**Background**

An amateur team competes in the lightest class at robot combat events. It needs a four-wheeled, radio-controlled combat robot with fixed spikes, which fights by ramming and pushing. Opponents often turn such robots over, and fights leave little time for repairs.

**Goals**

- Drive equally well either way up, with at least 15 mm of ground clearance.
- Threaten opponents on all four sides, with points at least 50 mm beyond the wheels.
- Reach 2 m/s on a flat floor, turn on the spot, and push until the tyres slip at a friction of 0.9.
- Fight for six minutes on one charge, drawing up to 110 W. The team's charger takes 7.2 V packs.
- Take a 300 N end-on blow on any spike.
- Let a bent spike be changed from outside with hand tools.

**Constraints**

- Mass ready to fight: 2.27 kg (5 lb), the lower limit of the class.
- With its points covered, it travels in a case 600 x 430 x 130 mm inside.
- Event safety rules: all power can be cut by hand from outside, either way up; the robot stops when the radio signal is lost; points are covered outside the arena.
- Volume: one a year.
- The maker is a one-person metalworking shop. No piece may need a mould or die of its own.
- Materials and bought parts should cost less than 500 dollars.

## Design

**What a fight asks of it**

Two cases size the robot. The first is the 300 N blow along any spike. The second is the push: at 2.27 kg the tyres slip at 0.9 x 2.27 x 9.81 = 20.0 N. On 115 mm tyres that is 20.0 x 0.0575 / 2 = 0.58 N m a side. Turning on the spot should take 0.4 to 0.53 N m, so the straight push governs.

**The same robot upside down**

A self-righting arm would add a motor and mass. Instead, everything is laid out about the axle line. Bought 115 mm balloon tyres stand above and below a box 68 mm high, and all four spikes lie at axle height, so they strike at the same level either way up. The tyres also stand 28 mm beyond the box at each end and 67 mm at each side.

**Two motors, four driven wheels**

Four gearmotors on the axles would need no belts. But a suitable one is 70 mm long without its shaft, and two facing each other do not fit in 122 mm between the walls. They would also double the cost of the motors. So each side has one motor, set crosswise. The left one lies ahead and the right one behind, 129 mm apart, with the battery between them. The right side is the left one turned half round, so both use the same parts.

Each motor drives a short and a long toothed belt at 1:1, on 16 teeth of 5 mm pitch. The short belt is tensioned by sliding the motor in its slots. The long one is tensioned by a plain acetal roller on its back, which has a slot of its own.

The 50:1 gearmotor gives (7.5 - 1.2) A x 2.9 mN m/A x 50 x 0.73, or 0.67 N m, at its rated current, and is counted on for 0.65 N m. A controller limit of 10 A allows 0.9 N m for short bursts. Free speed is 460 rpm, or 2.8 m/s.

**Axles that stay in line**

Each 6 mm axle runs in two lined bronze bushes in one forked aluminium block. The block is milled, with both bush seats cut in one set-up, so they line up without fitting. A 14 mm spigot centres it in the rail. The pulley sits inside the fork between the bushes. This costs something in service: an endless belt can only be changed by drawing the axle out.

The axles are tempered steel bar, bought ground to size. A pinned 12 mm hexagon drives each wheel. The hubs are printed nylon in two halves, which close inside the tyre and are glued to its beads, so no mould is needed.

**Taking a blow on any side**

Welded spikes would be simple, but a bent one would have to be cut off. These are hardened 42CrMo4 rods screwed into aluminium and locked by a nut. The front one is 5 mm thick and the others 4 mm. A folded steel bracket steadies each rod outside the wall. To change one, undo the bracket, slide it along the rod, loosen the nut and screw the rod out. A bent rod takes its bracket with it.

At the ends, a milled beam behind the plate leads the thrust into both axle blocks. The span between them is 56 mm, so 300 N gives 150 x 28 = 4.2 N m, or 28 MPa beside the front spike's hole.

The sides are harder, because a blow lands in the middle of a long, thin rail. An aluminium seat spreads it from flange to flange. The battery cradle is screwed between the two seats as a strut, so both rails share the load. Each then sees 150 N x 256 mm / 4 = 9.6 N m, about 140 MPa at its middle with the ends free to tilt. One rail alone would see twice that.

**An aluminium box with rubber faces**

Rails and end plates are 1 mm aluminium 5052-H32, laser cut and folded. In DC01 steel they would weigh 470 g and bring the robot to 2.57 kg, 13% too much, and the rails have no strength to spare for thinner sheet. Aluminium saves 470 x (1 - 2.68 / 7.85) = 310 g. It typically yields at about 190 MPa, where soft DC01 can yield at 140 MPa, but it dents more easily. Flat blanks suit a single robot, and clinch nuts give threads in thin sheet. Above and below, a metal lid would close the box round the aerial. Sheets of 2 mm rubber let the signal through and spring back after a landing. The lower one is screwed on. The upper one is held by hook-and-loop strips, so the battery is quickly reached.

**Power, and a way to cut it**

Six nickel-metal-hydride cells give 7.2 V and 2 Ah. At 110 W they supply 15.3 A, which takes 1.53 Ah in six minutes. The pack lies on foam in the folded aluminium cradle. The two speed controllers and the receiver are stuck under its floor.

A 20 A fuse sits on the pack. From there the supply passes a pull-out link on a circuit board behind the rear plate, then goes to both controllers. The link's printed knob stands 0.5 mm off the plate, which stops it under a hard knock, so the board gives by no more than that. It ends 4.5 mm inside the line of the rear tyres. Power leads are 1.5 mm², and those to the motors are tied to the cans. The aerial lead runs forward along the bottom sheet, and its tip stands free under the top one.

**Bought parts**

Tyres, gearmotors, belts, axle pulleys, bushes, collars, controllers, receiver, pack and plugs are all stock items. Of the pulleys, only the double one on each motor has to be made. A hose clip round each gearhead steadies it on its folded bracket, so it does not hang on two face screws alone.

**Order of assembly**

Each rail is built up on its own: nuts, seat, spike, blocks, motor. Then a belt and pulley go into each fork and the axle is pushed through both. The cradle joins the left side, and the right side closes on it. Beams, end plates and end spikes follow, then plugs, pack, wheels and sheets. The link goes in last, with the wheels raised for a first test.

**Check against the brief**

The model that follows still has the single link beside the rear spike. The change called for below, to the power cut-off, holds up its release.

- Either way up: met, given a transmitter that can reverse the throttle when the robot is inverted. Clearance is 19.5 mm under the bottom screw heads and 20.3 mm when inverted, against the 15 mm asked.
- Reach beyond the wheels: met, with 111 mm in front, 95 mm behind and 59 mm at the sides, all above 50 mm.
- Speed: met, at 2.8 m/s free and about 2.5 m/s on a spent pack, for a goal of 2 m/s.
- Push to slip: met for short pushes, with 0.9 N m against 0.58 N m plus belt losses. A long push leaves only 0.07 N m a side for those losses at the motors' rating, and is to be tested.
- Turning on the spot: to be tested.
- Six minutes at 110 W: not shown. At a steady 7.2 V it takes 1.53 of the 2 Ah, but with 60 milliohm in pack and leads the current rises to 18 A and the charge to 1.8 Ah. The pack's capacity is to be tested at that current, and a larger pack fitted if it falls short. Cradle and motors must then be laid out anew, as full-length sub-C cells in their cradle do not fit between the motors.
- 300 N on a spike: the rods hold. Taken as fixed at the bracket, they buckle at about 1.4 kN in front and 0.5 kN elsewhere. The rails are to be tested, as their 140 MPa is not far below the 190 MPa at which 5052-H32 typically yields.
- Spike change from outside: met with hand tools. A sharply bent side rod has to be straightened or sawn short first, as it turns between tyres only 84 mm apart.
- Mass: still open. With the aluminium box the pieces come to 2566 - 310 = 2256 g, or 2.26 kg, without the leads. With these and a second link to carry, the robot may end on either side of 2.27 kg, where the class starts, so it has to be weighed and brought to that figure, with ballast if it is light, or with slimmer end beams, which have strength to spare, if it is heavy.
- Case: met, at 530 x 386 x 115 mm with corks on the points, inside 600 x 430 x 130 mm.
- Power cut-off: missed. The knob can be reached either way up, but not safely: it sits close to the rear spike, so the cork goes on first. That puts a hand before the point of a live robot, and every other wall has a spike too. So two links in series must replace it, one sunk into each rubber face, where the upper one can be pulled from above. Still to be worked out are room for both sockets and their leads, mounts that take the pull, and the openings in the sheets.
- Stop on signal loss: built into the controllers; to be tested.
- Covered points: met by the push-on corks.
- No special tooling: met, as the pieces made for it are cut, folded, machined or printed.
- Cost: not costed. Two motors instead of four, stock pulleys and folded sheet serve it, but materials and bought parts have to be priced against the 500 dollars before release.

Two weak spots remain. The thin spikes have little to spare sideways: the robot's own 22 N across a side tip already gives 22 x 111 / 6.3, about 390 MPa, so a hard sideways knock can bend them. And a hard landing on one tyre can bend its axle, because the wheel's middle overhangs the outer bush by 36 mm. Neither is settled: the team has yet to say what knock and what drop the robot must survive, and rods and axles must then be worked out for them and thickened where they yield.

design.py (build123d, millimetres) builds the pieces and their assembly, and ends with product, the parts list, where each made piece names the folder of its shop programs. Its other words: bodies: what moves as one, the first standing still; joins: how the copies of a body hold; joints: a tree, each at 0 in the pose drawn; loose: taken away before the rest moves; couples: gears, screws, belts and cables; rolls: how it runs on the floor; cables: drawn only; order: each copy with the way it comes from, and how far; show: about six seconds of the product at work; comes_out: pulls right out; along: threaded on before the wire is fixed; yearly: how many are made in a year; spec: the ratings, loads, sizes and flows of such a product; drives: what moves each axis. Part 1 of 2:

FILE: design.py
"""X points to the rear, the left side is at -y. The right drive is the left one turned half round.
Pieces on a wall or an axle are built with z outward, y up and x to the right as seen from outside."""
import copy
import math
from collections import namedtuple

from build123d import *


# Wheels
TYRE_D, TYRE_W = 115, 60
WHEELBASE, TRACK = 199, 198
CROWN_R, SHOULDER_R, TYRE_WALL = 42, 17, 1.5
TREAD_H, TREAD_PITCHES, RIDGE_W = 2, 28, 1
# A row of tread: arc from the ridge to its middle, place in pitches, step in pitches, half outline (round, across)
TREAD_ROWS = (
    (6, 0, 1, ((0, -4.7), (4.3, -4.7), (5.3, -3.5), (5.3, 1.8), (0, 5))),
    (15.5, 0.5, 1, ((0, -6), (5, -3), (4.6, 3.6), (0, 6.4))),
    (26, 0, 2, ((0, -5), (4.3, -2.4), (3.7, 4), (0, 4.4))),
    (28, 1, 2, ((0, -6.6), (4.3, -4.3), (3.3, 6.5), (0, 7.2))),
)
HUB_D, HUB_RIM, HUB_DISH, HUB_FLOOR_D, HUB_RIBS = 53, 3.5, 6.5, 12, 6
RIB_H, RIB_ANGLE = 0.6, 6
BEAD_D, BEAD_W = 42, 3.5
HUB_WALL, HUB_BOSS_D, HUB_SOCKET_D, HUB_SPIGOT, PRINT_PLAY = 1.4, 10, 18, 4, 0.3
BEAD_Z = TYRE_W / 2 - HUB_RIM
HUB_FLOOR_Z = TYRE_W / 2 - HUB_DISH

# Frame
BOX_L, BOX_W, BOX_H = 258, 124, 68
SHEET, STRIP = 1, 1.5  # the two gauges that are bent, each at a radius of its own thickness
PLATE = 4  # aluminium that takes threads
FLANGE = 12
WALL_X, WALL_Y = BOX_L / 2 - SHEET, BOX_W / 2 - SHEET  # inner faces of end plates and rails
FLOOR_Z = SHEET - BOX_H / 2
M3_CLEAR, M4_CLEAR = 3.4, 4.5
CLINCH_HOLE = {3: 4.2, 4: 5.4}
POST_W, WINDOW_H, WINDOW_END, WINDOW_R = 20, 18, 68, 4
PORT_D, PORTS = 10, ((33, 20), (55, 20), (28, -20), (47, -20), (-39, 20), (-39, -20))
TAB_L, TAB_Y, TAB_Z, TAB_IN, TAB_OUT, NOTCH_Z = 22, 47, 16.5, 8.5, 30, 22.5
TAB_SPANS = {-1: ((-TAB_OUT, -TAB_IN), (TAB_IN, NOTCH_Z + 1)), 1: ((-TAB_OUT, -TAB_IN), (TAB_IN, TAB_OUT))}  # at each end of a rail
# The front plate's upper edge is cut down, in straight lines
NOTCH = ((-28, NOTCH_Z), (1, NOTCH_Z), (5, 18), (14, 18), (19, NOTCH_Z), (BOX_W / 2, NOTCH_Z), (BOX_W / 2, BOX_H / 2))
PIN_HOLE_D, PIN_HOLE_AT = 3, (-11, 28)
FRONT_ROW_Z, FRONT_HOLE_X, FRONT_SCREW_X = 13, 13, 22  # two holes and two screws above the front bracket
PATCH_X, PATCH_W, PATCH_H, PATCH_T = -28, 19, 46, 0.2  # blue tape on the left rail
RELIEF = 1
SEAM_INSET, SEAM_PITCH = 7, 105  # screws of the bottom sheet
RUBBER, RUBBER_INSET = 2, 1
SLEEVE_D, SLEEVE_L = 5, 1.5  # the bottom sheet's screws clamp on these and squeeze the rubber by a quarter
TAPE_L, TAPE_W, TAPE_T = 240, 10, 1.2  # hook-and-loop strip

# Spikes; a bracket is (width, half length, half base, half nose, height)
FRONT_SPIKE_D, SPIKE_D = 5, 4
POINT_L, POINT_D, NUT_THREAD, SPIKE_PLAY = 10, 0.6, 8, 0.2
FRONT_REACH, REAR_REACH, SIDE_REACH = 268, 252, 188
FRONT_BRACKET, END_SCREWS = (12, 60, 14, 6.5, 33), (38, 51)
LEG_HOLE_D, LEG_HOLES = 5, (10, 23)
SHORT_BRACKET, SHORT_SCREW = (18, 31, 9.5, 7, 15), 26
BEAM_L, BEAM_H, BEAM_T, BEAM_DEPTH, BEAM_MIDDLE, BEAM_R = 116, 14, 5, 10, 51, 2
SEAT_W, SEAT_H = 16, 62  # from flange to flange
LUG_Z, LUG_T, LUG_L = 2.5, 5, 25  # the seat's lug passes between the runs of the long belt
GUARD_D, GUARD_L, GUARD_GRIP, GUARD_DEPTH = 20, 15, 0.4, 15
GUARD_ROLLS = (125, 55, 50, 60)

# Axles and their blocks
BORE, AXLE_D, AXLE_L, FLAT = 6, 5.98, 101, 0.5  # ground bar 6 f7
AXLE_FLATS = ((0, 8.5), (18, 35))
AXLE_THREAD, AXLE_DRILLED = 9, 11
BLOCK_W, BLOCK_H, BLOCK_LEG, BLOCK_BACK, BLOCK_R = 33, 18, 5, 7, 2
BLOCK_L, BLOCK_Y = WALL_X - BEAM_T - WHEELBASE / 2, WALL_Y - BLOCK_W
BLOCK_SCREWS = ((12, -5), (12, 5))
SPIGOT_D, PILOT_PLAY = 14, 0.2  # centres a block in its rail
BUSH_D, BUSH_FLANGE_D, BUSH_FLANGE, BUSH_ROOT_R, SEAT_CHAMFER = 8, 12, 1, 1, 0.8  # ISO 3547, in seats of 8 H7
OVERSIZE = 0.04  # of wrapped bushes and spring pins
COLLAR_D, COLLAR_L, COLLAR_SET_L = 12, 8, 4  # DIN 705 A 6
END_PLAY = 0.2
AXLE_Y = BLOCK_Y - BUSH_FLANGE - COLLAR_L - 1
THRUST_T = 1.6
DRIVER_AF, DRIVER_L, PIN_D, PIN_Z = 12, 18, 2, 13.5  # 12 mm model-car wheel hexagon
DRIVER_Y = BOX_W / 2 + BUSH_FLANGE + THRUST_T + END_PLAY / 2
EDGE = 0.4

# Belt drive, HTD 5M
BELT_PITCH, TEETH, BELT_W, BELT_BACK, SHORT_BELT = 5, 16, 6, 1.5, 150
PITCH_R = TEETH * BELT_PITCH / (2 * math.pi)
PULLEY_R = PITCH_R - 0.57
GROOVE_W, GROOVE_DEPTH, TIP_R = 3.3, 2.2, 0.3
TEETH_L, RIM_D, MID_RIM_T = 7.5, 29, 6
RIM_T, PULLEY_HUB_D, PULLEY_HUB_L = 1, 18, 7  # stock pulleys on the axles
PULLEY_L = TEETH_L + 2 * RIM_T + PULLEY_HUB_L  # their rims keep the long belt on its idler
SET_D, SET_L, SET_CLEAR, SET_THREAD_R = 4, 5, 4.2, 9
BELTS_Y, BELT_SHIFT = BLOCK_Y + BLOCK_W / 2, 6.5  # the long belt runs outboard of this plane, the short one inboard
MOTOR_X = (WHEELBASE - SHORT_BELT + TEETH * BELT_PITCH) / 2
# The long belt has 2 mm to spare; the idler's slot takes up 0.6 to 4 mm
IDLER_X, IDLER_Z, IDLER_D, IDLER_L, IDLER_BORE, IDLER_TRAVEL = 72, -14.4, 20, 7, 5, 8
POST_D, POST_L, JOURNAL_D, POST_THREAD, POST_DRILLED = 9, 16.5, 4.9, 6, 7.5
POST_SHOULDER = WALL_Y - BELTS_Y - BELT_SHIFT - IDLER_L / 2 - END_PLAY
POST_GROOVE = POST_SHOULDER + IDLER_L + 2 * END_PLAY
CLIP_GROOVE_D, CLIP_GROOVE_W = 3.2, 0.65  # DIN 6799 3.2

# Gearmotors and their mounts
GEAR_D, GEAR_L, CAN_D, CAN_L, BOSS_D, FACE_PCD = 37, 24, 28, 46, 12, 31
SHAFT_D, SHAFT_L, TERMINAL_X, TERMINAL_L = 5.97, 24, 9, 4
SPACER_AF, SPACER_L, SPACER_THREAD = 5.5, 30, 8
MOUNT_W, MOUNT_H, MOUNT_X, MOUNT_Z, MOUNT_TRAVEL = 40, 52, 15, 21, 2
TONGUE_W, TONGUE_L, BAND_W, BAND_T, BAND_AT = 10, 22.5, 9, 0.6, 17
LASH_AT, LASH_W, LASH_T = 49, 2.5, 1  # the cable tie that holds a motor's leads to its can
MOTOR_Y = WALL_Y - SPACER_L - STRIP

# Battery and its cradle
CELL_D, CELL_L, WRAP, END_ROOM = 23, 34, 0.5, 2  # 4/5 sub-C cells, three by two; tabs, insulating discs and wrap at each end
PACK_L, PACK_W, PACK_H = 2 * (CELL_L + END_ROOM), 3 * CELL_D + 2 * WRAP, CELL_D + 2 * WRAP
PAD_W, PAD_L, PAD_T, PAD_X = 12, 60, 3, 24
CRADLE_X, CRADLE_Y, CRADLE_Z = PACK_L / 2 + PAD_T + STRIP, PACK_W / 2 + PAD_T + STRIP, LUG_Z - STRIP  # outer faces of walls and floor
END_WALL_H, SIDE_WALL_H, SIDE_WALL_W = STRIP + PAD_T + PAD_W, 22, 18
EAR_W, EAR_Y, EAR_SCREW_X, EAR_SCREW_Y = 24, 46, 4.5, 41.5
SIDE_WALL_X = (EAR_W + SIDE_WALL_W) / 2 + STRIP
PACK_Z = LUG_Z + PAD_T
TIE_W, TIE_T, TIE_Y = 10, 1, CELL_D
FUSE_W, FUSE_H, FUSE_DEPTH, FUSE_TAB_L, FUSE_TAB_X, FUSE_Y = 26, 11, 12, 3, 4, 3.5
FUSE_Z = PACK_Z + PACK_H - FUSE_H / 2

# Speed controllers and receiver, under the cradle
STICKER_L, STICKER_W, STICKER_T = 20, 32, 2  # foam tape
GEAR_Z = CRADLE_Z - STICKER_T
ESC_L, ESC_W, ESC_H, ESC_X, ESC_TAB_L = 24, 34, 14, 25, 2
ESC_FEED_Y, ESC_OUT_Y, ESC_OUT_Z, ESC_SIGNAL_X = 6, -8.5, 11.5, 9
RADIO_L, RADIO_W, RADIO_H, RADIO_PORT_DEPTH, RADIO_PORTS = 20, 40, 14, 8, (-11, -16)
SERVO_PITCH, SERVO_PIN_D, SERVO_PLUG_H = 2.54, 0.9, 14
LOOP_D, LOOP_AT, LOOP_W, LOOP_T = 1.6, 5.5, 6, 1  # the aerial's clips
AERIAL_TIP = 31  # a quarter wave at 2.4 GHz
BEND_R = 7.5  # of the leads
FEED_Z = GEAR_Z - ESC_H - ESC_TAB_L - BEND_R

# Power board and link, behind the rear plate
BOARD_W, BOARD_H, BOARD_T, BOARD_LIFT, BOARD_HOLE_D = 54, 60, 1.6, 18, 3.2
BOARD_SCREW_X, BOARD_SCREW_Z = 12.5, 15
Plug = namedtuple("Plug", "length width pitch shroud nose_l nose_w nose body cup cup_d pin_hole")
XT30 = Plug(10.2, 5.2, 5, 9, 8.6, 3.8, 6, 4, 2.5, 3, 1.8)
XT60 = Plug(16, 8.2, 7.2, 16, 13.6, 6, 7.5, 8, 4, 4.3, 4.5)
LINK_X, LINK_Z = 22.5, -19  # three ports lie in the places that mirror the link's
SOCKETS = {"battery": (XT60, 0, FUSE_Z, 0), "link": (XT60, LINK_X, LINK_Z, 90), "left": (XT30, -ESC_FEED_Y, FEED_Z, 180), "right": (XT30, ESC_FEED_Y, FEED_Z, 0)}
GRIP_L, GRIP_W, GRIP_H, GRIP_SLEEVE, GRIP_WALL, LINK_PLAY = 23, 13, 23, 3.5, 1.2, 0.5
FINGER_R, FINGER_AT, GRIP_WAIST = 8, 13, 5
LINK_SEAT = XT60.body + XT60.shroud  # from the board to the back of the link's plug
GRIP_SEAT = BOARD_LIFT + SHEET + LINK_PLAY
POWER_WIRE_D, SERVO_WIRE_D = 2.3, 1.2

ON_BASE = (Align.CENTER, Align.CENTER, Align.MIN)
UNDER_TOP = (Align.CENTER, Align.CENTER, Align.MAX)
SEAM_Y = BOX_W / 2 - SEAM_INSET
SEAM_XS = (-SEAM_PITCH, 0, SEAM_PITCH)
BOTTOM_SCREWS = [*((x, y) for y in (-SEAM_Y, SEAM_Y) for x in SEAM_XS), (SEAM_INSET - BOX_L / 2, 0), (BOX_L / 2 - SEAM_INSET, 0)]


def four(x, y):
    return [(sx * x, sy * y) for sx in (-1, 1) for sy in (-1, 1)]


def polar(radius, angle):
    return Vector(radius * math.cos(math.radians(angle)), radius * math.sin(math.radians(angle)))


def half_section(*points):
    """The section of a round piece, from (radius, z) corners."""
    with BuildSketch(Plane.XZ) as section:
        with BuildLine():
            Polyline(*points, close=True)
        make_face()
    return section.sketch


def tapped_section(mouth, way, thread, drilled):
    """The section of a blind M3 hole that enters at z = mouth and runs along way."""
    steps = ((0, 0), (1.5, 0), (1.5, thread), (1.25, thread), (1.25, drilled), (0, drilled + 0.75))
    return half_section(*((r, mouth + way * z) for r, z in steps))


def fold_section(plane, at, leg, gauge):
    """A square bend and its leg: the wall lies under y = 0, the leg's outer face at x = at."""
    way, r = math.copysign(1, at), 2 * gauge
    with BuildSketch(plane) as section:
        with BuildLine():
            JernArc((at - way * r, 0), (way, 0), r, -way * 90)
            Polyline((at, -r), (at, -leg), (at - way * gauge, -leg), (at - way * gauge, -r))
            JernArc((at - way * r, -gauge), (way, 0), gauge, -way * 90)
            Line((at - way * r, -gauge), (at - way * r, 0))
        make_face()
    return section.sketch


# Frame

def rail_cutouts():
    """All that is cut out of a rail's web."""
    with BuildSketch() as cutouts:
        with GridLocations(POST_W / 2 + WINDOW_END, 0, 2, 1):
            RectangleRounded(WINDOW_END - POST_W / 2, WINDOW_H, WINDOW_R)
        with Locations(*PORTS):
            Circle(PORT_D / 2)
        with Locations(PIN_HOLE_AT):
            Circle(PIN_HOLE_D / 2)
        with Locations((0, -SHORT_SCREW), (0, SHORT_SCREW)):
            Circle(M3_CLEAR / 2)
        Circle((SPIKE_D + SPIKE_PLAY) / 2)
        # Seats of axle blocks, motor and idler
        with PolarLocations(WHEELBASE / 2, 2):
            Circle((SPIGOT_D + PILOT_PLAY) / 2)
            with Locations(*BLOCK_SCREWS):
                Circle(M3_CLEAR / 2)
        with Locations(*((x - MOTOR_X, z) for x, z in four(MOUNT_X, MOUNT_Z))):
            SlotCenterToCenter(MOUNT_TRAVEL, M3_CLEAR)
        with Locations((IDLER_X, IDLER_Z)):
            SlotCenterToCenter(IDLER_TRAVEL, M3_CLEAR, rotation=90)
    return cutouts.sketch


def make_side_rail():
    web_l, web_h = 2 * WALL_X - 4 * SHEET, BOX_H - 4 * SHEET
    with BuildPart() as rail:
        Box(web_l, web_h, SHEET, align=UNDER_TOP)
        extrude(rail_cutouts(), -SHEET, mode=Mode.SUBTRACT)
        for way in (-1, 1):
            extrude(fold_section(Plane.YZ, way * BOX_H / 2, FLANGE, SHEET), web_l / 2, both=True)
            for low, high in TAB_SPANS[way]:
                extrude(fold_section(Plane.XZ.offset(-low), way * WALL_X, TAB_L, SHEET), high - low, dir=(0, 1, 0))
        with BuildSketch(Plane.YZ):
            with Locations((-TAB_Z, TAB_Y - BOX_W / 2), (TAB_Z, TAB_Y - BOX_W / 2)):
                Circle(CLINCH_HOLE[4] / 2)
        extrude(amount=WALL_X, both=True, mode=Mode.SUBTRACT)
        with BuildSketch(Plane.XZ.offset(BOX_H / 2)):
            with Locations(*((x, -SEAM_INSET) for x in SEAM_XS)):
                Circle(CLINCH_HOLE[3] / 2)
        extrude(amount=-SHEET, mode=Mode.SUBTRACT)
    return rail.part


def plate_flanges(front):
    """An end plate's flanges, as (up or down, from x, to x); they lie between those of the rails."""
    half = BOX_W / 2 - FLANGE - RELIEF
    return (-1, -half, half), (1, -half, NOTCH[0][0] + 3 * RELIEF if front else half)


def plate_web(front):
    """The flat face of an end plate, up to where its bends begin."""
    with BuildSketch() as web:
        RectangleRounded(BOX_W, BOX_H, 1)
        for way, start, end in plate_flanges(front):
            with Locations(((start + end) / 2, way * BOX_H / 2)):
                Rectangle(end - start, 4 * SHEET, mode=Mode.SUBTRACT)
            with Locations((start - RELIEF / 2, way * BOX_H / 2), (end + RELIEF / 2, way * BOX_H / 2)):
                SlotOverall(6 * SHEET + RELIEF, RELIEF, rotation=90, mode=Mode.SUBTRACT)
        Circle(PORT_D / 2, mode=Mode.SUBTRACT)  # the spike's nut passes through to the beam
        with Locations(*four(TAB_Y, TAB_Z), *((way * x, 0) for x in END_SCREWS for way in (-1, 1))):
            Circle(M4_CLEAR / 2, mode=Mode.SUBTRACT)
        if front:
            end = plate_flanges(front)[1][2]
            Polygon((end, BOX_H / 2), (end, BOX_H / 2 - 4 * SHEET), *NOTCH, align=None, mode=Mode.SUBTRACT)
            for x, d in ((FRONT_SCREW_X, M3_CLEAR), (FRONT_HOLE_X, LEG_HOLE_D)):
                with Locations((-x, FRONT_ROW_Z), (x, FRONT_ROW_Z)):
                    Circle(d / 2, mode=Mode.SUBTRACT)
        else:
            with Locations((0, -SHORT_SCREW), (0, SHORT_SCREW)):
                Circle(CLINCH_HOLE[3] / 2, mode=Mode.SUBTRACT)
            with Locations(*four(BOARD_SCREW_X, BOARD_SCREW_Z)):
                Circle(M3_CLEAR / 2, mode=Mode.SUBTRACT)
            with Locations(*(at for at in four(LINK_X, LINK_Z) if at != (LINK_X, LINK_Z))):
                Circle(PORT_D / 2, mode=Mode.SUBTRACT)
            room = 2 * (PRINT_PLAY + GRIP_WALL + LINK_PLAY)
            with Locations((LINK_X, LINK_Z)):
                RectangleRounded(XT60.width + room, XT60.length + room, 1, mode=Mode.SUBTRACT)
    return web.sketch


def end_plate(front):
    with BuildPart() as plate:
        extrude(plate_web(front), SHEET, dir=(0, 0, -1))
        for way, start, end in plate_flanges(front):
            extrude(fold_section(Plane.YZ.offset(start), way * BOX_H / 2, FLANGE, SHEET), end - start, dir=(1, 0, 0))
        with BuildSketch(Plane.XZ.offset(BOX_H / 2)):
            with Locations((0, -SEAM_INSET)):
                Circle(CLINCH_HOLE[3] / 2)
        extrude(amount=-SHEET, mode=Mode.SUBTRACT)
    return plate.part


def make_front_plate():
    return end_plate(True)


def make_rear_plate():
    return end_plate(False)


def make_top_sheet():
    with BuildPart() as sheet:
        with BuildSketch():
            RectangleRounded(BOX_L - 2 * RUBBER_INSET, BOX_W - 2 * RUBBER_INSET, 1)
        extrude(amount=RUBBER)
    return sheet.part


def make_bottom_sheet():
    with BuildPart() as sheet:
        add(make_top_sheet())
        with Locations(*BOTTOM_SCREWS):
            Hole(SLEEVE_D / 2)
    return sheet.part


# Spikes

def bracket_line(sizes):
    """The corners of a spike bracket's middle line, from foot to foot."""
    _, length, base, nose, height = sizes
    half = [(length, STRIP / 2), (base - STRIP / 2, STRIP / 2), (nose - STRIP / 2, height - STRIP / 2)]
    return [(-x, z) for x, z in half] + half[::-1]


def spike_bracket(sizes, spike_d, screws, screw_d, leg_holes=()):
    """A strip folded to a hat: its feet are screwed to the wall and its nose steadies the spike."""
    corners = bracket_line(sizes)
    with BuildPart() as bracket:
        with BuildSketch(Plane.XZ):
            with BuildLine():
                FilletPolyline(*corners, radius=1.5 * STRIP)
                offset(amount=STRIP / 2)
            make_face()
            Rectangle(2 * sizes[1], 4 * sizes[4], mode=Mode.INTERSECT)
        extrude(amount=sizes[0] / 2, both=True)
        Hole((spike_d + SPIKE_PLAY) / 2)
        with Locations(*((way * x, 0) for x in screws for way in (-1, 1))):
            Hole(screw_d / 2)
        for foot, nose in ((corners[1], corners[2]), (corners[4], corners[3])):
            foot, nose = Vector(foot[0], 0, foot[1]), Vector(nose[0], 0, nose[1])
            along = (nose - foot).normalized()
            for at in leg_holes:
                with Locations(Plane(foot + along * at, z_dir=along.cross(Vector(0, 1, 0)))):
                    Cylinder(LEG_HOLE_D / 2, 2 * STRIP, mode=Mode.SUBTRACT)
    return bracket.part


def make_front_bracket():
    return spike_bracket(FRONT_BRACKET, FRONT_SPIKE_D, END_SCREWS, M4_CLEAR, LEG_HOLES)


def make_short_bracket():
    return spike_bracket(SHORT_BRACKET, SPIKE_D, (SHORT_SCREW,), M3_CLEAR)


def spike_beam(spike_d):
    """It lies behind an end plate, takes the spike's thread and leads its thrust into both axle blocks."""
    with BuildPart() as beam:
        Box(BEAM_L, BEAM_H, BEAM_DEPTH, align=UNDER_TOP)
        with BuildSketch(Plane.XZ):
            with Locations((0, -BEAM_T - BEAM_DEPTH / 2)):
                with GridLocations(BEAM_MIDDLE + BEAM_L, 0, 2, 1):
                    RectangleRounded(BEAM_L, BEAM_DEPTH, BEAM_R)
        extrude(amount=BEAM_H, both=True, mode=Mode.SUBTRACT)
        Hole(spike_d / 2)
        with Locations(*((way * x, 0) for x in END_SCREWS for way in (-1, 1))):
            Hole(M4_CLEAR / 2)
    return beam.part


def make_front_beam():
    return spike_beam(FRONT_SPIKE_D)


def make_rear_beam():
    return spike_beam(SPIKE_D)


def make_spike_seat():
    """It lies behind a rail's post and takes the threads of spike and bracket; its lug leads the thrust into the cradle, and so to the other rail."""
    with BuildPart() as seat:
        Box(SEAT_W, SEAT_H, PLATE, align=UNDER_TOP)
        with Locations((0, LUG_Z + LUG_T / 2)):
            Box(SEAT_W, LUG_T, LUG_L, align=UNDER_TOP)
        Hole(SPIKE_D / 2)
        with GridLocations(0, 2 * SHORT_SCREW, 1, 2):
            Hole(3 / 2)
        with Locations(*(Plane((x, LUG_Z, EAR_SCREW_Y - WALL_Y), z_dir=(0, -1, 0)) for x in (-EAR_SCREW_X, EAR_SCREW_X))):
            Hole(3 / 2, LUG_T)
    return seat.part


SPIKE_ROOT = {"front": BEAM_DEPTH, "rear": BEAM_DEPTH, "side": PLATE}
SPIKE_L = {"front": FRONT_REACH - WALL_X + BEAM_DEPTH, "rear": REAR_REACH - WALL_X + BEAM_DEPTH, "side": SIDE_REACH - WALL_Y + PLATE}


def spike(d, length):
    r = d / 2
    with BuildPart() as rod:
        # Threaded root and point
        revolve(half_section((0, 0), (r - 0.6, 0), (r, 0.6), (r, length - POINT_L), (POINT_D / 2, length), (0, length)), Axis.Z)
    return rod.part


def make_front_spike():
    return spike(FRONT_SPIKE_D, SPIKE_L["front"])


def make_rear_spike():
    return spike(SPIKE_D, SPIKE_L["rear"])


def make_side_spike():
    return spike(SPIKE_D, SPIKE_L["side"])


def tip_guard(spike_d):
    """A length of cork, pierced from the side a little under the size of its spike."""
    r, end = (spike_d - GUARD_GRIP) / 2, GUARD_DEPTH - GUARD_D / 2
    with BuildPart() as guard:
        Cylinder(GUARD_D / 2, GUARD_L)
        with BuildSketch():
            Polygon((-GUARD_D, 0), (end + 0.6 * r, 0), (end, r), (-GUARD_D, r), align=None)
        revolve(axis=Axis.X, mode=Mode.SUBTRACT)
    return guard.part


def make_front_tip_guard():
    return tip_guard(FRONT_SPIKE_D)


def make_tip_guard():
    return tip_guard(SPIKE_D)


# Wheels

SHOULDER_ANGLE = math.degrees(math.asin((TYRE_W / 2 - SHOULDER_R) / (CROWN_R - SHOULDER_R)))
CROWN_CENTRE = Vector(TYRE_D / 2 - TREAD_H - CROWN_R, 0)
SHOULDER_CENTRE = CROWN_CENTRE + polar(CROWN_R - SHOULDER_R, SHOULDER_ANGLE)


def tyre_section(crown, shoulder, bead_z):
    """The carcass as a filled section, its crown and shoulder radii grown by so much, down to the beads."""
    centre = SHOULDER_CENTRE + polar(crown - shoulder, SHOULDER_ANGLE)
    radius = SHOULDER_R + shoulder
    end = 180 - math.degrees(math.asin((bead_z - centre.Y) / radius))
    with BuildSketch(Plane.XZ) as section:
        with BuildLine():
            CenterArc(CROWN_CENTRE, CROWN_R + crown, start_angle=0, arc_size=SHOULDER_ANGLE)
            wall = CenterArc(centre, radius, start_angle=SHOULDER_ANGLE, arc_size=end - SHOULDER_ANGLE)
            Polyline(wall @ 1, (BEAD_D / 2, bead_z), (BEAD_D / 2, 0))
            mirror(about=Plane.XZ)
        make_face()
    return section.sketch


def tread_block(arc, half, layer):
    """One block of a row, standing on the carcass so far round from the ridge."""
    crown_arc = CROWN_R * math.radians(SHOULDER_ANGLE)
    angle = math.degrees(min(arc, crown_arc) / CROWN_R + max(arc - crown_arc, 0) / SHOULDER_R)
    foot = CROWN_CENTRE + polar(CROWN_R, angle) if arc < crown_arc else SHOULDER_CENTRE + polar(SHOULDER_R, angle)
    normal = polar(1, angle)
    with BuildPart() as block:
        with BuildSketch(Plane((-foot.X, 0, foot.Y), x_dir=(0, -1, 0), z_dir=(-normal.X, 0, normal.Y))):
            Polygon(*half, *((-t, m) for t, m in half[-2:0:-1]), align=None)
        extrude(amount=1.5 * TREAD_H, both=True)
        add(layer, mode=Mode.INTERSECT)
    return block.part


def make_tyre():
    with BuildPart() as layer:
        revolve(tyre_section(TREAD_H, 0.3, BEAD_Z), Axis.Z)
        revolve(tyre_section(-TYRE_WALL / 2, -TYRE_WALL / 2, BEAD_Z), Axis.Z, mode=Mode.SUBTRACT)
    blocks = []
    for arc, place, step, half in TREAD_ROWS:
        block = tread_block(arc, half, layer.part)
        pitches = [Rot(0, 0, (k + place + 0.2) * 360 / TREAD_PITCHES) for k in range(0, TREAD_PITCHES, step)]
        blocks += [turn * pitch * copy.deepcopy(block) for turn in (Rot(), Rot(180, 0, 0)) for pitch in pitches]
    with BuildPart() as tyre:
        with BuildSketch(Plane.XZ):
            add(Plane.XZ.to_local_coords(tyre_section(0, 0, BEAD_Z)))
            with Locations((TYRE_D / 2 - TREAD_H, 0)):
                Rectangle(2 * TREAD_H, RIDGE_W)
            add(Plane.XZ.to_local_coords(tyre_section(-TYRE_WALL, -TYRE_WALL, BEAD_Z - BEAD_W)), mode=Mode.SUBTRACT)
        revolve(axis=Axis.Z)
        add(blocks, clean=False)
    return tyre.part


def hub_shell():
    """What both hub halves share: barrel, raised rim and dished web, from the wheel's middle outward."""
    rim, barrel, top = HUB_D / 2, BEAD_D / 2 - HUB_WALL, TYRE_W / 2
    with BuildSketch(Plane.XZ) as section:
        with BuildLine():
            Polyline((0, HUB_FLOOR_Z), (HUB_FLOOR_D / 2, HUB_FLOOR_Z), (rim - 1.5 * HUB_RIM, top - HUB_RIM / 2), (rim - HUB_RIM, top), (rim, top), (rim, BEAD_Z),
                     (BEAD_D / 2, BEAD_Z), (BEAD_D / 2, 0), (barrel, 0), (barrel, BEAD_Z - 0.3), (HUB_FLOOR_D / 2, HUB_FLOOR_Z - 2), (0, HUB_FLOOR_Z - 2), close=True)
        make_face()
        fillet(section.vertices().group_by(Axis.Y)[-1], HUB_RIM / 2)
    return section.sketch


def make_hub():
    rib_end = (HUB_D / 2 - 1.5 * HUB_RIM, TYRE_W / 2 - HUB_RIM / 2)
    rib_start = (HUB_FLOOR_D / 2, HUB_FLOOR_Z)
    with BuildPart() as rib:
        revolve(half_section((rib_start[0], rib_start[1] - 1), (rib_end[0] + 1, rib_end[1] - 1), (rib_end[0] + 1, rib_end[1] + RIB_H), (rib_start[0], rib_start[1] + RIB_H)), Axis.Z, RIB_ANGLE)
    with BuildPart() as hub:
        revolve(hub_shell(), Axis.Z)
        with PolarLocations(0, HUB_RIBS, start_angle=20):
            add(rib.part)
        # Boss on the axle
        Cylinder(HUB_BOSS_D / 2, HUB_FLOOR_Z - 1, align=ON_BASE)
        Cylinder((BORE + PRINT_PLAY) / 2, HUB_FLOOR_Z - 2.5, align=ON_BASE, mode=Mode.SUBTRACT)
        Hole(M3_CLEAR / 2)
    return hub.part


def make_hub_back():
    floor = TRACK / 2 - DRIVER_Y - DRIVER_L
    spigot = BEAD_D / 2 - HUB_WALL - PRINT_PLAY / 2
    with BuildPart() as hub:
        revolve(hub_shell(), Axis.Z)
        # Spigot, boss and hexagon socket
        revolve(half_section((spigot - HUB_WALL, -HUB_SPIGOT), (spigot - 0.6, -HUB_SPIGOT), (spigot, 0.6 - HUB_SPIGOT), (spigot, 0), (spigot + 1, 0), (spigot + 1, 4), (spigot - HUB_WALL, 1)), Axis.Z)
        revolve(half_section((0, 0), (HUB_BOSS_D / 2, 0), (HUB_BOSS_D / 2, floor - 6), (HUB_SOCKET_D / 2, floor - 2), (HUB_SOCKET_D / 2, TYRE_W / 2 - 2), (0, TYRE_W / 2 - 2)), Axis.Z)
        with BuildSketch(Plane.XY.offset(floor)):
            RegularPolygon((DRIVER_AF + PRINT_PLAY) / 2, 6, major_radius=False)
        extrude(amount=TYRE_W, mode=Mode.SUBTRACT)
        Hole((BORE + PRINT_PLAY) / 2)
    return hub.part



def make_axle_block():
    with BuildPart() as block:
        with BuildSketch():
            Circle(BLOCK_H / 2)
            Rectangle(BLOCK_L, BLOCK_H, align=(Align.MIN, Align.CENTER))
        extrude(amount=BLOCK_W)
        with BuildSketch(Plane.XZ):
            with Locations((0, BLOCK_W / 2)):
                RectangleRounded(2 * (BLOCK_L - BLOCK_BACK), BLOCK_W - 2 * BLOCK_LEG, BLOCK_R)
        extrude(amount=BLOCK_H, both=True, mode=Mode.SUBTRACT)
        with Locations((0, 0, BLOCK_W)):
            Cylinder(SPIGOT_D / 2, SHEET, align=ON_BASE)
        with Locations(Plane.XY.offset(BLOCK_W + SHEET), Plane.XY.reverse()):
            CounterSinkHole(BUSH_D / 2, BUSH_D / 2 + SEAT_CHAMFER, BLOCK_LEG + SHEET, 90)
        with Locations(*((x, y, BLOCK_W) for x, y in BLOCK_SCREWS)):
            Hole(3 / 2, BLOCK_LEG)
        with Locations(*(Plane((BLOCK_L, 0, y - BLOCK_Y), z_dir=(1, 0, 0)) for y in END_SCREWS)):
            Hole(4 / 2, BLOCK_BACK)
    return block.part


def make_axle():
    with BuildPart() as axle:
        Cylinder(AXLE_D / 2, AXLE_L, align=ON_BASE)
        chamfer(axle.edges().filter_by(GeomType.CIRCLE), EDGE)
        revolve(tapped_section(AXLE_L, -1, AXLE_THREAD, AXLE_DRILLED), Axis.Z, mode=Mode.SUBTRACT)
        for start, end in AXLE_FLATS:
            with Locations((0, BORE / 2 - FLAT, start)):
                Box(BORE, BORE, end - start, align=(Align.CENTER, Align.MIN, Align.MIN), mode=Mode.SUBTRACT)
        with Locations(Plane((0, 0, DRIVER_Y + PIN_Z - AXLE_Y), z_dir=(0, 1, 0))):
            Hole(PIN_D / 2)
    return axle.part


def bore_section(length, bore=BORE):
    """A reamed bore from z = 0 with a lead-in at both ends."""
    r = bore / 2
    return half_section((0, 0), (r + EDGE, 0), (r, EDGE), (r, length - EDGE), (r + EDGE, length), (0, length))


def make_collar():
    with BuildPart() as collar:
        Cylinder(COLLAR_D / 2, COLLAR_L, align=ON_BASE)
        chamfer(collar.edges().filter_by(GeomType.CIRCLE), EDGE)
        revolve(bore_section(COLLAR_L), Axis.Z, mode=Mode.SUBTRACT)
        with Locations(Plane((0, 0, COLLAR_L / 2), z_dir=(0, 1, 0))):
            Cylinder(SET_D / 2, COLLAR_D, align=ON_BASE, mode=Mode.SUBTRACT)
    return collar.part


def make_hex_driver():
    corner, flat = DRIVER_AF / math.sqrt(3), DRIVER_AF / 2
    with BuildPart() as driver:
        with BuildSketch():
            RegularPolygon(flat, 6, major_radius=False)
        extrude(amount=DRIVER_L)
        revolve(half_section((flat - EDGE, DRIVER_L), (corner + EDGE, DRIVER_L), (corner + EDGE, DRIVER_L - corner + flat - 2 * EDGE)), Axis.Z, mode=Mode.SUBTRACT)
        revolve(bore_section(DRIVER_L), Axis.Z, mode=Mode.SUBTRACT)
        with Locations(Plane((0, 0, PIN_Z), z_dir=(0, 1, 0))):
            Hole(PIN_D / 2)
    return driver.part


def pulley_teeth():
    with BuildSketch() as teeth:
        Circle(PULLEY_R)
        with PolarLocations(PULLEY_R, TEETH):
            SlotOverall(2 * GROOVE_DEPTH, GROOVE_W, mode=Mode.SUBTRACT)
        fillet([v for v in teeth.vertices() if abs(Vector(v).length - PULLEY_R) < 0.01], TIP_R)
    return teeth.sketch


def make_axle_pulley():
    """From z = 0: a rim, the teeth, a second rim, and the hub with its set screw."""
    rimmed = PULLEY_L - PULLEY_HUB_L
    with BuildPart() as pulley:
        extrude(pulley_teeth(), rimmed)
        with Locations((0, 0, 0), (0, 0, rimmed - RIM_T)):
            Cylinder(RIM_D / 2, RIM_T, align=ON_BASE)
        Cylinder(PULLEY_HUB_D / 2, PULLEY_L, align=ON_BASE)
        chamfer(pulley.edges().sort_by(Axis.Z)[-1], EDGE)
        revolve(bore_section(PULLEY_L), Axis.Z, mode=Mode.SUBTRACT)
        with Locations(Plane((0, 0, PULLEY_L - PULLEY_HUB_L / 2), z_dir=(0, 1, 0))):
            Cylinder(SET_D / 2, RIM_D, align=ON_BASE, mode=Mode.SUBTRACT)
    return pulley.part


def make_motor_pulley():
    """Two rings of teeth with a rim between them, which takes the set screw."""
    length = 2 * TEETH_L + MID_RIM_T
    with BuildPart() as pulley:
        extrude(pulley_teeth(), length)
        with Locations((0, 0, length / 2)):
            Cylinder(RIM_D / 2, MID_RIM_T)
        revolve(bore_section(length), Axis.Z, mode=Mode.SUBTRACT)
        with Locations(Plane((0, RIM_D / 2, length / 2), z_dir=(0, 1, 0))):
            CounterBoreHole(SET_D / 2, SET_CLEAR / 2, RIM_D / 2 - SET_THREAD_R, RIM_D / 2)
    return pulley.part


def belt_loop(wheels, grow):
    """A closed line round wheels (centre, pitch radius), anticlockwise; a negative radius presses on the back."""
    wheels = [(Vector(centre), radius + grow) for centre, radius in wheels]
    runs = []
    for (a, ra), (b, rb) in zip(wheels, wheels[1:] + wheels[:1]):
        normal = math.degrees(math.atan2((b - a).Y, (b - a).X) - math.acos((ra - rb) / (b - a).length))
        runs.append((a + polar(ra, normal), b + polar(rb, normal)))
    with BuildLine() as loop:
        for (start, end), (following, _) in zip(runs, runs[1:] + runs[:1]):
            Line(start, end)
            TangentArc(end, following, tangent=end - start)
    return loop.wire()


def belt(wheels):
    land = PULLEY_R - PITCH_R
    pitch_line = belt_loop(wheels, 0)
    count = round(pitch_line.length / BELT_PITCH)
    first = pitch_line.param_at_point(Vector(wheels[0][0]) + Vector(0, PITCH_R))
    spots = [(first + k / count) % 1 for k in range(count)]
    teeth = [Pos(pitch_line @ t) * Rot(0, 0, math.degrees(math.atan2((pitch_line % t).Y, (pitch_line % t).X)) + 90) for t in spots]
    with BuildPart() as band:
        with BuildSketch():
            with Locations(*teeth):
                SlotOverall(2 * (GROOVE_DEPTH - land - 0.2), GROOVE_W - 0.4)
            outside = Face(belt_loop(wheels, land + BELT_BACK))
            add(outside, mode=Mode.INTERSECT)
            add(outside - Face(belt_loop(wheels, land)))
        extrude(amount=BELT_W / 2, both=True)
    return band.part


def make_short_belt():
    return belt([((-WHEELBASE / 2, 0), PITCH_R), ((-MOTOR_X, 0), PITCH_R)])


def make_long_belt():
    idler = IDLER_D / 2 + BELT_BACK + PULLEY_R - PITCH_R
    return belt([((-MOTOR_X, 0), PITCH_R), ((IDLER_X, IDLER_Z), -idler), ((WHEELBASE / 2, 0), PITCH_R)])


def make_idler_post():
    """Its foot lies on the rail at z = 0."""
    r, groove, after = JOURNAL_D / 2, CLIP_GROOVE_D / 2, POST_GROOVE + CLIP_GROOVE_W
    with BuildPart() as post:
        revolve(half_section((0, 0), (POST_D / 2 - EDGE, 0), (POST_D / 2, EDGE), (POST_D / 2, POST_SHOULDER), (r, POST_SHOULDER), (r, POST_GROOVE), (groove, POST_GROOVE),
                             (groove, after), (r, after), (r, POST_L - EDGE), (r - EDGE, POST_L), (0, POST_L)), Axis.Z)
        revolve(tapped_section(0, 1, POST_THREAD, POST_DRILLED), Axis.Z, mode=Mode.SUBTRACT)
    return post.part


def make_idler_roller():
    with BuildPart() as roller:
        Cylinder(IDLER_D / 2, IDLER_L, align=ON_BASE)
        chamfer(roller.edges().filter_by(GeomType.CIRCLE), EDGE)
        revolve(bore_section(IDLER_L, IDLER_BORE), Axis.Z, mode=Mode.SUBTRACT)
    return roller.part


def motor_bracket_web():
    """The face that the gearhead is screwed to, up to where its two tongues begin."""
    root = GEAR_D / 2 - STRIP
    with BuildSketch() as web:
        RectangleRounded(MOUNT_W, MOUNT_H, 4)
        with GridLocations(0, MOUNT_H, 1, 2):
            Rectangle(TONGUE_W, MOUNT_H - 2 * root, mode=Mode.SUBTRACT)
        with GridLocations(TONGUE_W + STRIP, MOUNT_H, 2, 2):
            SlotOverall(MOUNT_H - 2 * root + 3 * STRIP, STRIP, rotation=90, mode=Mode.SUBTRACT)
        Circle((BOSS_D + PILOT_PLAY) / 2, mode=Mode.SUBTRACT)
        with PolarLocations(FACE_PCD / 2, 2):
            Circle(M3_CLEAR / 2, mode=Mode.SUBTRACT)
        with Locations(*four(MOUNT_X, MOUNT_Z)):
            Circle(M3_CLEAR / 2, mode=Mode.SUBTRACT)
    return web.sketch


def make_motor_bracket():
    with BuildPart() as bracket:
        extrude(motor_bracket_web(), STRIP, dir=(0, 0, -1))
        for way in (-1, 1):
            extrude(fold_section(Plane.YZ, way * (GEAR_D / 2 + STRIP), TONGUE_L + STRIP, STRIP), TONGUE_W / 2, both=True)
    return bracket.part


def make_gearmotor():
    """Gearhead face at z = 0, the can behind it."""
    tail = -GEAR_L - CAN_L
    with BuildPart() as motor:
        Cylinder(GEAR_D / 2, GEAR_L, align=UNDER_TOP)
        chamfer(motor.edges().filter_by(GeomType.CIRCLE), 1.2)
        Cylinder(CAN_D / 2, -tail, align=UNDER_TOP)
        fillet(motor.edges().sort_by(Axis.Z)[0], 1.5)
        Cylinder(5, 2.5 - tail, align=UNDER_TOP)
        Cylinder(BOSS_D / 2, 3, align=ON_BASE)
        with Locations((-TERMINAL_X, 0, tail), (TERMINAL_X, 0, tail)):
            Box(0.8, 4.8, TERMINAL_L, align=UNDER_TOP)
        with Locations((0, 0, tail + 8)):
            with PolarLocations(CAN_D / 2, 4, start_angle=45):
                Box(3, 5, 7, mode=Mode.SUBTRACT)
        with Locations((0, 0, 3)):
            Hole(BORE / 2 + 0.02, 13)
        with PolarLocations(FACE_PCD / 2, 2):
            Cylinder(3 / 2, 6, align=UNDER_TOP, mode=Mode.SUBTRACT)
    return motor.part


def make_gearmotor_shaft():
    with BuildPart() as shaft:
        with Locations((0, 0, SHAFT_L)):
            Cylinder(SHAFT_D / 2, SHAFT_L + 9.9, align=UNDER_TOP)
        chamfer(shaft.edges().sort_by(Axis.Z)[-1], EDGE)
        with Locations((0, BORE / 2 - FLAT, 8)):
            Box(BORE, BORE, SHAFT_L, align=(Align.CENTER, Align.MIN, Align.MIN), mode=Mode.SUBTRACT)
    return shaft.part


def make_band_clamp():
    """Drawn tight round the gearhead and both tongues, its worm upright at -x."""
    corner = Vector(TONGUE_W / 2, GEAR_D / 2 + STRIP)
    touch = math.degrees(math.atan2(corner.Y, corner.X) - math.acos(GEAR_D / 2 / corner.length))
    with BuildPart() as clamp:
        with BuildSketch():
            with BuildLine():
                arc = CenterArc((0, 0), GEAR_D / 2, start_angle=-touch, arc_size=2 * touch)
                Polyline(arc @ 1, corner, (-corner.X, corner.Y))
                Line((corner.X, -corner.Y), arc @ 0)
                add(Rot(0, 0, 180) * Wire(edges()), mode=Mode.ADD)
            inside = make_face()
            offset(amount=BAND_T)
            with Locations((-GEAR_D / 2 - 3, 0)):
                Rectangle(8, 13)
            add(inside, mode=Mode.SUBTRACT)
        extrude(amount=BAND_W / 2, both=True)
        with BuildSketch(Plane.XZ):
            with Locations((-GEAR_D / 2 - 4.5, 0)):
                RegularPolygon(3, 6, major_radius=False, rotation=30)
        extrude(amount=-11)
    return clamp.part


def make_bush():
    """Flange on z = 0, sleeve below it."""
    r, flange = (BUSH_D + OVERSIZE) / 2, BUSH_FLANGE_D / 2
    with BuildPart() as bush:
        revolve(half_section((BORE / 2, -BLOCK_LEG), (r - 0.3, -BLOCK_LEG), (r, 0.3 - BLOCK_LEG), (r, 0), (flange, 0), (flange, BUSH_FLANGE), (BORE / 2, BUSH_FLANGE)), Axis.Z)
        fillet(bush.edges().filter_by(GeomType.CIRCLE).group_by(Axis.Z)[-2].sort_by(SortBy.RADIUS)[0], BUSH_ROOT_R)
    return bush.part



def cradle_floor():
    """The floor with its two ears, up to where its walls begin."""
    half_w = CRADLE_Y - 2 * STRIP
    with BuildSketch() as floor:
        RectangleRounded(2 * CRADLE_X - 4 * STRIP, 2 * half_w, 2)
        RectangleRounded(EAR_W, 2 * EAR_Y, 2)
        with Locations(*four((EAR_W + STRIP) / 2, half_w)):
            SlotOverall(3 * STRIP, STRIP, rotation=90, mode=Mode.SUBTRACT)
        with Locations(*four(EAR_SCREW_X, EAR_SCREW_Y)):
            Circle(M3_CLEAR / 2, mode=Mode.SUBTRACT)
    return floor.sketch


def make_battery_cradle():
    """Built bottom up. Its walls stop the pack all round, and its floor is the strut between the two side spikes."""
    with BuildPart() as cradle:
        extrude(cradle_floor(), STRIP, dir=(0, 0, -1))
        for way in (-1, 1):
            extrude(fold_section(Plane.XZ, way * CRADLE_X, END_WALL_H, STRIP), PAD_L / 2, both=True)
            for x in (-SIDE_WALL_X, SIDE_WALL_X):
                extrude(fold_section(Plane.YZ.offset(x), way * CRADLE_Y, SIDE_WALL_H, STRIP), SIDE_WALL_W / 2, both=True)
    return cradle.part


def foam_pad(length, width, thickness):
    with BuildPart() as pad:
        with BuildSketch():
            RectangleRounded(length, width, 1)
        extrude(amount=thickness)
    return pad.part


def make_battery_pad():
    return foam_pad(PAD_L, PAD_W, PAD_T)


def make_side_pad():
    return foam_pad(SIDE_WALL_W, PAD_W, PAD_T)


def make_mounting_pad():
    return foam_pad(STICKER_L, STICKER_W, STICKER_T)


def make_battery():
    with BuildPart() as pack:
        with BuildSketch(Plane.YZ):
            with Locations((0, PACK_H / 2)):
                SlotOverall(PACK_W, PACK_H)
                with GridLocations(CELL_D, PACK_H + 10, 2, 2):
                    Circle(6.5, mode=Mode.SUBTRACT)
        extrude(amount=PACK_L / 2, both=True)
    return pack.part


def make_battery_tie():
    """From the cradle's underside, round its end walls and over the pack."""
    half = ((CRADLE_X, 0), (CRADLE_X, END_WALL_H), (PACK_L / 2, PACK_Z + PACK_H - CRADLE_Z))
    with BuildPart() as tie:
        with BuildSketch(Plane.XZ):
            inside = Polygon(*half, *((-x, z) for x, z in half[::-1]), align=None)
            offset(amount=TIE_T)
            add(inside, mode=Mode.SUBTRACT)
        extrude(amount=TIE_W / 2, both=True)
    return tie.part


def make_fuse_holder():
    """Its back lies on the end of the pack at z = 0; its lid opens upward."""
    with BuildPart() as holder:
        Box(FUSE_W, FUSE_H, FUSE_DEPTH, align=ON_BASE)
        fillet(holder.edges().group_by(Axis.Z)[-1], 1.5)
        with GridLocations(2 * FUSE_TAB_X, 0, 2, 1):
            Cylinder(XT60.cup_d / 2, FUSE_DEPTH + FUSE_TAB_L, align=ON_BASE)
    return holder.part


def make_cable_tie():
    """Round a motor's can and the two leads under it."""
    wheels = [((0, 0), CAN_D / 2), ((0, -CAN_D / 2), 1.3 * POWER_WIRE_D)]
    with BuildPart() as tie:
        with BuildSketch():
            add(Face(belt_loop(wheels, LASH_T)))
            with Locations((0, CAN_D / 2)):
                Rectangle(4, 4, align=(Align.CENTER, Align.MIN))
            add(Face(belt_loop(wheels, 0)), mode=Mode.SUBTRACT)
        extrude(amount=LASH_W / 2, both=True)
    return tie.part


def make_speed_controller():
    """Supply posts and signal lead on top, beside the fins; motor tabs on the side toward -x."""
    with BuildPart() as case:
        Box(ESC_L, ESC_W, ESC_H, align=ON_BASE)
        fillet(case.edges().filter_by(Axis.Z), 2)
        with Locations((1, ESC_OUT_Y, ESC_H)):
            with GridLocations(0, 2.5, 1, 5):
                Box(ESC_L - 6, 1.5, 4, align=UNDER_TOP, mode=Mode.SUBTRACT)
        with Locations((0, ESC_FEED_Y, ESC_H), Plane((-ESC_L / 2, ESC_OUT_Y, ESC_OUT_Z), x_dir=(0, 0, 1), z_dir=(-1, 0, 0))):
            with GridLocations(0, XT30.pitch, 1, 2):
                Cylinder(XT30.cup_d / 2, ESC_TAB_L, align=ON_BASE)
        with Locations((ESC_SIGNAL_X, 0, ESC_H)):
            Box(2.5, 4.5, ESC_TAB_L, align=ON_BASE)
    return case.part


def keyed(length, width):
    """The outline of an XT plug: two corners are cut off, so that it fits one way only."""
    with BuildSketch() as outline:
        Rectangle(length, width)
        chamfer(outline.vertices().group_by(Axis.X)[0], width / 4)
    return outline.sketch


def make_servo_plug():
    with BuildPart() as plug:
        extrude(keyed(3 * SERVO_PITCH, SERVO_PITCH), SERVO_PLUG_H)
        with GridLocations(SERVO_PITCH, 0, 3, 1):
            Cylinder(SERVO_PIN_D / 2, 7, align=ON_BASE, mode=Mode.SUBTRACT)
    return plug.part


def make_receiver():
    with BuildPart() as receiver:
        Box(RADIO_L, RADIO_W, RADIO_H, align=ON_BASE)
        fillet(receiver.edges().filter_by(Axis.Z), 2)
        for y in RADIO_PORTS:
            extrude(Pos(0, y, RADIO_H) * keyed(3 * SERVO_PITCH + PRINT_PLAY, SERVO_PITCH + PRINT_PLAY), -RADIO_PORT_DEPTH, mode=Mode.SUBTRACT)
            with Locations((0, y, RADIO_H - RADIO_PORT_DEPTH)):
                with GridLocations(SERVO_PITCH, 0, 3, 1):
                    Cylinder(SERVO_PIN_D / 2, 6, align=ON_BASE)
    return receiver.part


def make_aerial_clip():
    """It lies behind the front plate at z = 0, its loop above its screw."""
    outer = LOOP_D / 2 + LOOP_T
    with BuildPart() as clip:
        with BuildSketch(Plane.YZ):
            with Locations((-LOOP_W / 2, 0)):
                Rectangle(LOOP_AT + LOOP_W / 2, LOOP_T, align=(Align.MIN, Align.MAX))
            with Locations((LOOP_AT, -outer)):
                Circle(outer)
                Circle(LOOP_D / 2, mode=Mode.SUBTRACT)
        extrude(amount=LOOP_W / 2, both=True)
        Hole(M3_CLEAR / 2)
    return clip.part


def make_power_board():
    """Its upper face looks at the rear plate."""
    with BuildPart() as board:
        with BuildSketch():
            RectangleRounded(BOARD_W, BOARD_H, 2)
            with Locations(*four(BOARD_SCREW_X, BOARD_SCREW_Z)):
                Circle(BOARD_HOLE_D / 2, mode=Mode.SUBTRACT)
            for kind, x, y, turn in SOCKETS.values():
                with Locations(Pos(x, y) * Rot(0, 0, turn)):
                    with GridLocations(kind.pitch, 0, 2, 1):
                        Circle(kind.pin_hole / 2, mode=Mode.SUBTRACT)
        extrude(amount=BOARD_T)
    return board.part


def xt_shroud(kind):
    """The body of an XT plug's half with pins, its mouth upward."""
    with BuildPart() as shroud:
        extrude(keyed(kind.length, kind.width), kind.shroud)
        extrude(Pos(0, 0, kind.shroud) * keyed(kind.nose_l, kind.nose_w), -kind.nose, mode=Mode.SUBTRACT)
    return shroud.part


def board_socket(kind):
    with BuildPart() as socket:
        add(xt_shroud(kind))
        with GridLocations(kind.pitch, 0, 2, 1):
            Cylinder(kind.pin_hole / 2 - 0.1, BOARD_T + 1, align=UNDER_TOP)
    return socket.part


def xt_plug(kind):
    """The other half: its nose lies under z = 0, its body and solder cups above."""
    with BuildPart() as plug:
        extrude(keyed(kind.nose_l, kind.nose_w), -kind.nose)
        extrude(keyed(kind.length, kind.width), kind.body)
        with GridLocations(kind.pitch, 0, 2, 1):
            Cylinder(kind.cup_d / 2, kind.body + kind.cup, align=ON_BASE)
    return plug.part


def make_link_plug():
    """A wire is soldered across its two cups."""
    with BuildPart() as plug:
        add(xt_shroud(XT60))
        with BuildSketch():
            SlotCenterToCenter(XT60.pitch, XT60.cup_d)
        extrude(amount=-XT60.cup)
    return plug.part


def make_link_grip():
    """A knob with a hollow for finger and thumb."""
    floor, sleeve = LINK_SEAT - GRIP_SEAT, 2 * (PRINT_PLAY + GRIP_WALL)
    with BuildPart() as grip:
        Box(GRIP_L, GRIP_W, GRIP_H, align=ON_BASE)
        fillet(grip.edges().filter_by(Axis.Z) + grip.edges().group_by(Axis.Z)[-1], 1)
        with BuildSketch(Plane.YZ):
            with Locations((0, FINGER_AT)):
                with GridLocations(GRIP_WAIST + 2 * FINGER_R, 0, 2, 1):
                    Circle(FINGER_R)
        extrude(amount=GRIP_L, both=True, mode=Mode.SUBTRACT)
        Box(XT60.length + sleeve, XT60.width + sleeve, GRIP_SLEEVE, align=UNDER_TOP)
        chamfer(grip.edges().group_by(Axis.Z)[0], EDGE)
        extrude(Pos(0, 0, floor) * keyed(XT60.length + 2 * PRINT_PLAY, XT60.width + 2 * PRINT_PLAY), -floor - GRIP_SLEEVE, mode=Mode.SUBTRACT)
        with BuildSketch(Plane.XY.offset(floor)):
            SlotCenterToCenter(XT60.pitch, XT60.cup_d + 2 * PRINT_PLAY)
        extrude(amount=XT60.cup + PRINT_PLAY, mode=Mode.SUBTRACT)
    return grip.part

# Standard parts

def button_screw(d, length):
    """ISO 7380"""
    head, height = 0.95 * d, 0.55 * d
    with BuildPart() as screw:
        with BuildSketch(Plane.XZ):
            with BuildLine():
                Polyline((0.4 * d, height), (0, height), (0, -length), (0.38 * d, -length), (d / 2, 0.12 * d - length), (d / 2, 0), (head, 0), (head, 0.08 * d))
                RadiusArc((head, 0.08 * d), (0.4 * d, height), -1.2 * d)
            make_face()
        revolve(axis=Axis.Z)
        with BuildSketch(Plane.XY.offset(height)):
            RegularPolygon((d + 1) / 4, 6, major_radius=False)
        extrude(amount=-d / 3, mode=Mode.SUBTRACT)
    return screw.part


def set_screw(d, length):
    """ISO 4026"""
    with BuildPart() as screw:
        Cylinder(d / 2, length, align=UNDER_TOP)
        chamfer(screw.edges().sort_by(Axis.Z)[0], 0.12 * d)
        with BuildSketch():
            RegularPolygon(d / 4, 6, major_radius=False)
        extrude(amount=-d / 2, mode=Mode.SUBTRACT)
    return screw.part


def nut(d, across, height, with_insert=None):
    """ISO 4032, or ISO 10511 with its height over the insert"""
    with BuildPart() as hexagon:
        with BuildSketch():
            RegularPolygon(across / 2, 6, major_radius=False)
        extrude(amount=height)
        if with_insert:
            Cylinder(0.46 * across, with_insert, align=ON_BASE)
        Hole(d / 2)
    return hexagon.part


def standoff(length):
    """Hexagon, tapped M3 at both ends"""
    with BuildPart() as post:
        with BuildSketch():
            RegularPolygon(SPACER_AF / 2, 6, major_radius=False)
        extrude(amount=length)
        with Locations(Plane.XY.offset(length), Plane.XY.reverse()):
            Hole(3 / 2, SPACER_THREAD)
    return post.part


def clinch_nut(d, outside, height):
    with BuildPart() as body:
        Cylinder(outside / 2, height, align=ON_BASE)
        Cylinder(CLINCH_HOLE[d] / 2, 0.9, align=UNDER_TOP)
        Hole(d / 2)
    return body.part


def ring(bore, outside, height):
    with BuildPart() as body:
        Cylinder(outside / 2, height, align=ON_BASE)
        Hole(bore / 2)
    return body.part


def make_cross_pin():
    """ISO 8752, as fitted"""
    with BuildPart() as pin:
        add(ring(PIN_D - 0.8, PIN_D + OVERSIZE, DRIVER_AF))
        Box(PIN_D, 0.2, DRIVER_AF, align=(Align.MIN, Align.CENTER, Align.MIN), mode=Mode.SUBTRACT)
    return pin.part


def make_e_clip():
    with BuildPart() as clip:
        add(ring(CLIP_GROOVE_D, 7, 0.6))
        Box(7, 2.7, 2, align=(Align.MIN, Align.CENTER, Align.CENTER), mode=Mode.SUBTRACT)
    return clip.part


def make_hook_and_loop():
    with BuildPart() as strip:
        Box(TAPE_L, TAPE_W, TAPE_T, align=ON_BASE)
    return strip.part


def make_blue_patch():
    with BuildPart() as patch:
        Box(PATCH_W, PATCH_H, PATCH_T, align=ON_BASE)
    return patch.part


# Places

CHASSIS = Pos(0, 0, TYRE_D / 2)
LEFT, REAR, RIGHT, FRONT = (CHASSIS * Rot(0, 0, turn) * Rot(90, 0, 0) for turn in (0, 90, 180, 270))
SIDES = (LEFT, RIGHT)
INWARD, UPWARD, DOWNWARD = Rot(0, 180, 0), Rot(-90, 0, 0), Rot(180, 0, 0)
AXLES = [side * Pos(way * WHEELBASE / 2, 0, 0) for side in SIDES for way in (-1, 1)]  # left front, left rear, right rear, right front
BLOCKS = [axle * Rot(0, 0, turn) for axle, turn in zip(AXLES, (180, 0, 180, 0))]
WHEELS = [axle * Pos(0, 0, TRACK / 2) for axle in AXLES]
MOTORS = [side * Pos(-MOTOR_X, 0, 0) for side in SIDES]
IDLERS = [side * Pos(IDLER_X, IDLER_Z, WALL_Y) for side in SIDES]
RIM_SHIFT = 2 * BELT_SHIFT - MID_RIM_T / 2 + RIM_T
PULLEYS = [axle * place for axle, place in zip(AXLES, 2 * (Pos(0, 0, BELTS_Y - RIM_SHIFT), Pos(0, 0, BELTS_Y + RIM_SHIFT) * INWARD))]
COLLARS = [axle * Pos(0, 0, BLOCK_Y - BUSH_FLANGE - END_PLAY / 2 - COLLAR_L) for axle in AXLES]
COLLAR_SCREW, PULLEY_SCREW = (UPWARD * Pos(0, 0, BORE / 2 - FLAT + length) for length in (COLLAR_SET_L, SET_L))
WALLS = [FRONT * Pos(0, 0, WALL_X), REAR * Pos(0, 0, WALL_X), *(side * Pos(0, 0, WALL_Y) for side in SIDES)]
POINTS = [FRONT * Pos(0, 0, FRONT_REACH), REAR * Pos(0, 0, REAR_REACH), *(side * Pos(0, 0, SIDE_REACH) for side in SIDES)]
SIDE_PADS = [side * Pos(x, CRADLE_Z + SIDE_WALL_H - PAD_W / 2, PACK_W / 2) for side in SIDES for x in (-SIDE_WALL_X, SIDE_WALL_X)]
BATTERY_PADS = [*(CHASSIS * Pos(x, 0, LUG_Z) * Rot(0, 0, 90) for x in (-PAD_X, PAD_X)), *(end * Pos(0, PACK_Z + PAD_W / 2, PACK_L / 2) for end in (FRONT, REAR))]
FUSE = REAR * Pos(FUSE_Y, FUSE_Z, PACK_L / 2)
ESCS = [CHASSIS * Rot(0, 0, turn) * Pos(-ESC_X, 0, GEAR_Z) * DOWNWARD for turn in (0, 180)]
RADIO = CHASSIS * Pos(0, 0, GEAR_Z) * DOWNWARD
SERVO_PLUGS = [RADIO * Pos(0, y, RADIO_H - RADIO_PORT_DEPTH) for y in RADIO_PORTS]
CLIPS = [FRONT * Pos(x, FRONT_ROW_Z, WALL_X) for x in (-FRONT_SCREW_X, FRONT_SCREW_X)]
BOARD = REAR * Pos(0, 0, WALL_X - BOARD_LIFT - BOARD_T)
BOARD_POSTS = [BOARD * Pos(x, y, BOARD_T) for x, y in four(BOARD_SCREW_X, BOARD_SCREW_Z)]
ON_BOARD = {name: BOARD * Pos(x, y) * Rot(0, 0, turn) for name, (_, x, y, turn) in SOCKETS.items()}
LINK = ON_BOARD["link"] * Pos(0, 0, BOARD_T)
BATTERY_SOCKET, FEED_SOCKETS = ON_BOARD["battery"] * DOWNWARD, [ON_BOARD[side] * DOWNWARD for side in ("left", "right")]
GUARDS = [point * Pos(0, 0, GUARD_D / 2 - GUARD_DEPTH) * Rot(0, 0, roll) * Rot(0, -90, 0) for point, roll in zip(POINTS, GUARD_ROLLS)]
TABS = [side * Pos(way * (WALL_X - SHEET), z, TAB_Y) * Rot(0, -way * 90, 0) for side in SIDES for way in (-1, 1) for z in (-TAB_Z, TAB_Z)]
WASHER_T = 0.8

if __name__ == "__main__":
    rail, seat, short_bracket, side_spike, guard = make_side_rail(), make_spike_seat(), make_short_bracket(), make_side_spike(), make_tip_guard()
    tyre, hub, hub_back, block, bush, axle = make_tyre(), make_hub(), make_hub_back(), make_axle_block(), make_bush(), make_axle()
    collar, driver, pin, axle_pulley, motor_pulley = make_collar(), make_hex_driver(), make_cross_pin(), make_axle_pulley(), make_motor_pulley()
    short_belt, long_belt, post, roller, clip = make_short_belt(), make_long_belt(), make_idler_post(), make_idler_roller(), make_e_clip()
    motor, shaft, motor_bracket, band, spacer = make_gearmotor(), make_gearmotor_shaft(), make_motor_bracket(), make_band_clamp(), standoff(SPACER_L)
    pad, side_pad, mounting_pad, tie, tape = make_battery_pad(), make_side_pad(), make_mounting_pad(), make_battery_tie(), make_hook_and_loop()
    controller, socket, plug, xt60_plug, servo_plug = make_speed_controller(), board_socket(XT30), xt_plug(XT30), xt_plug(XT60), make_servo_plug()
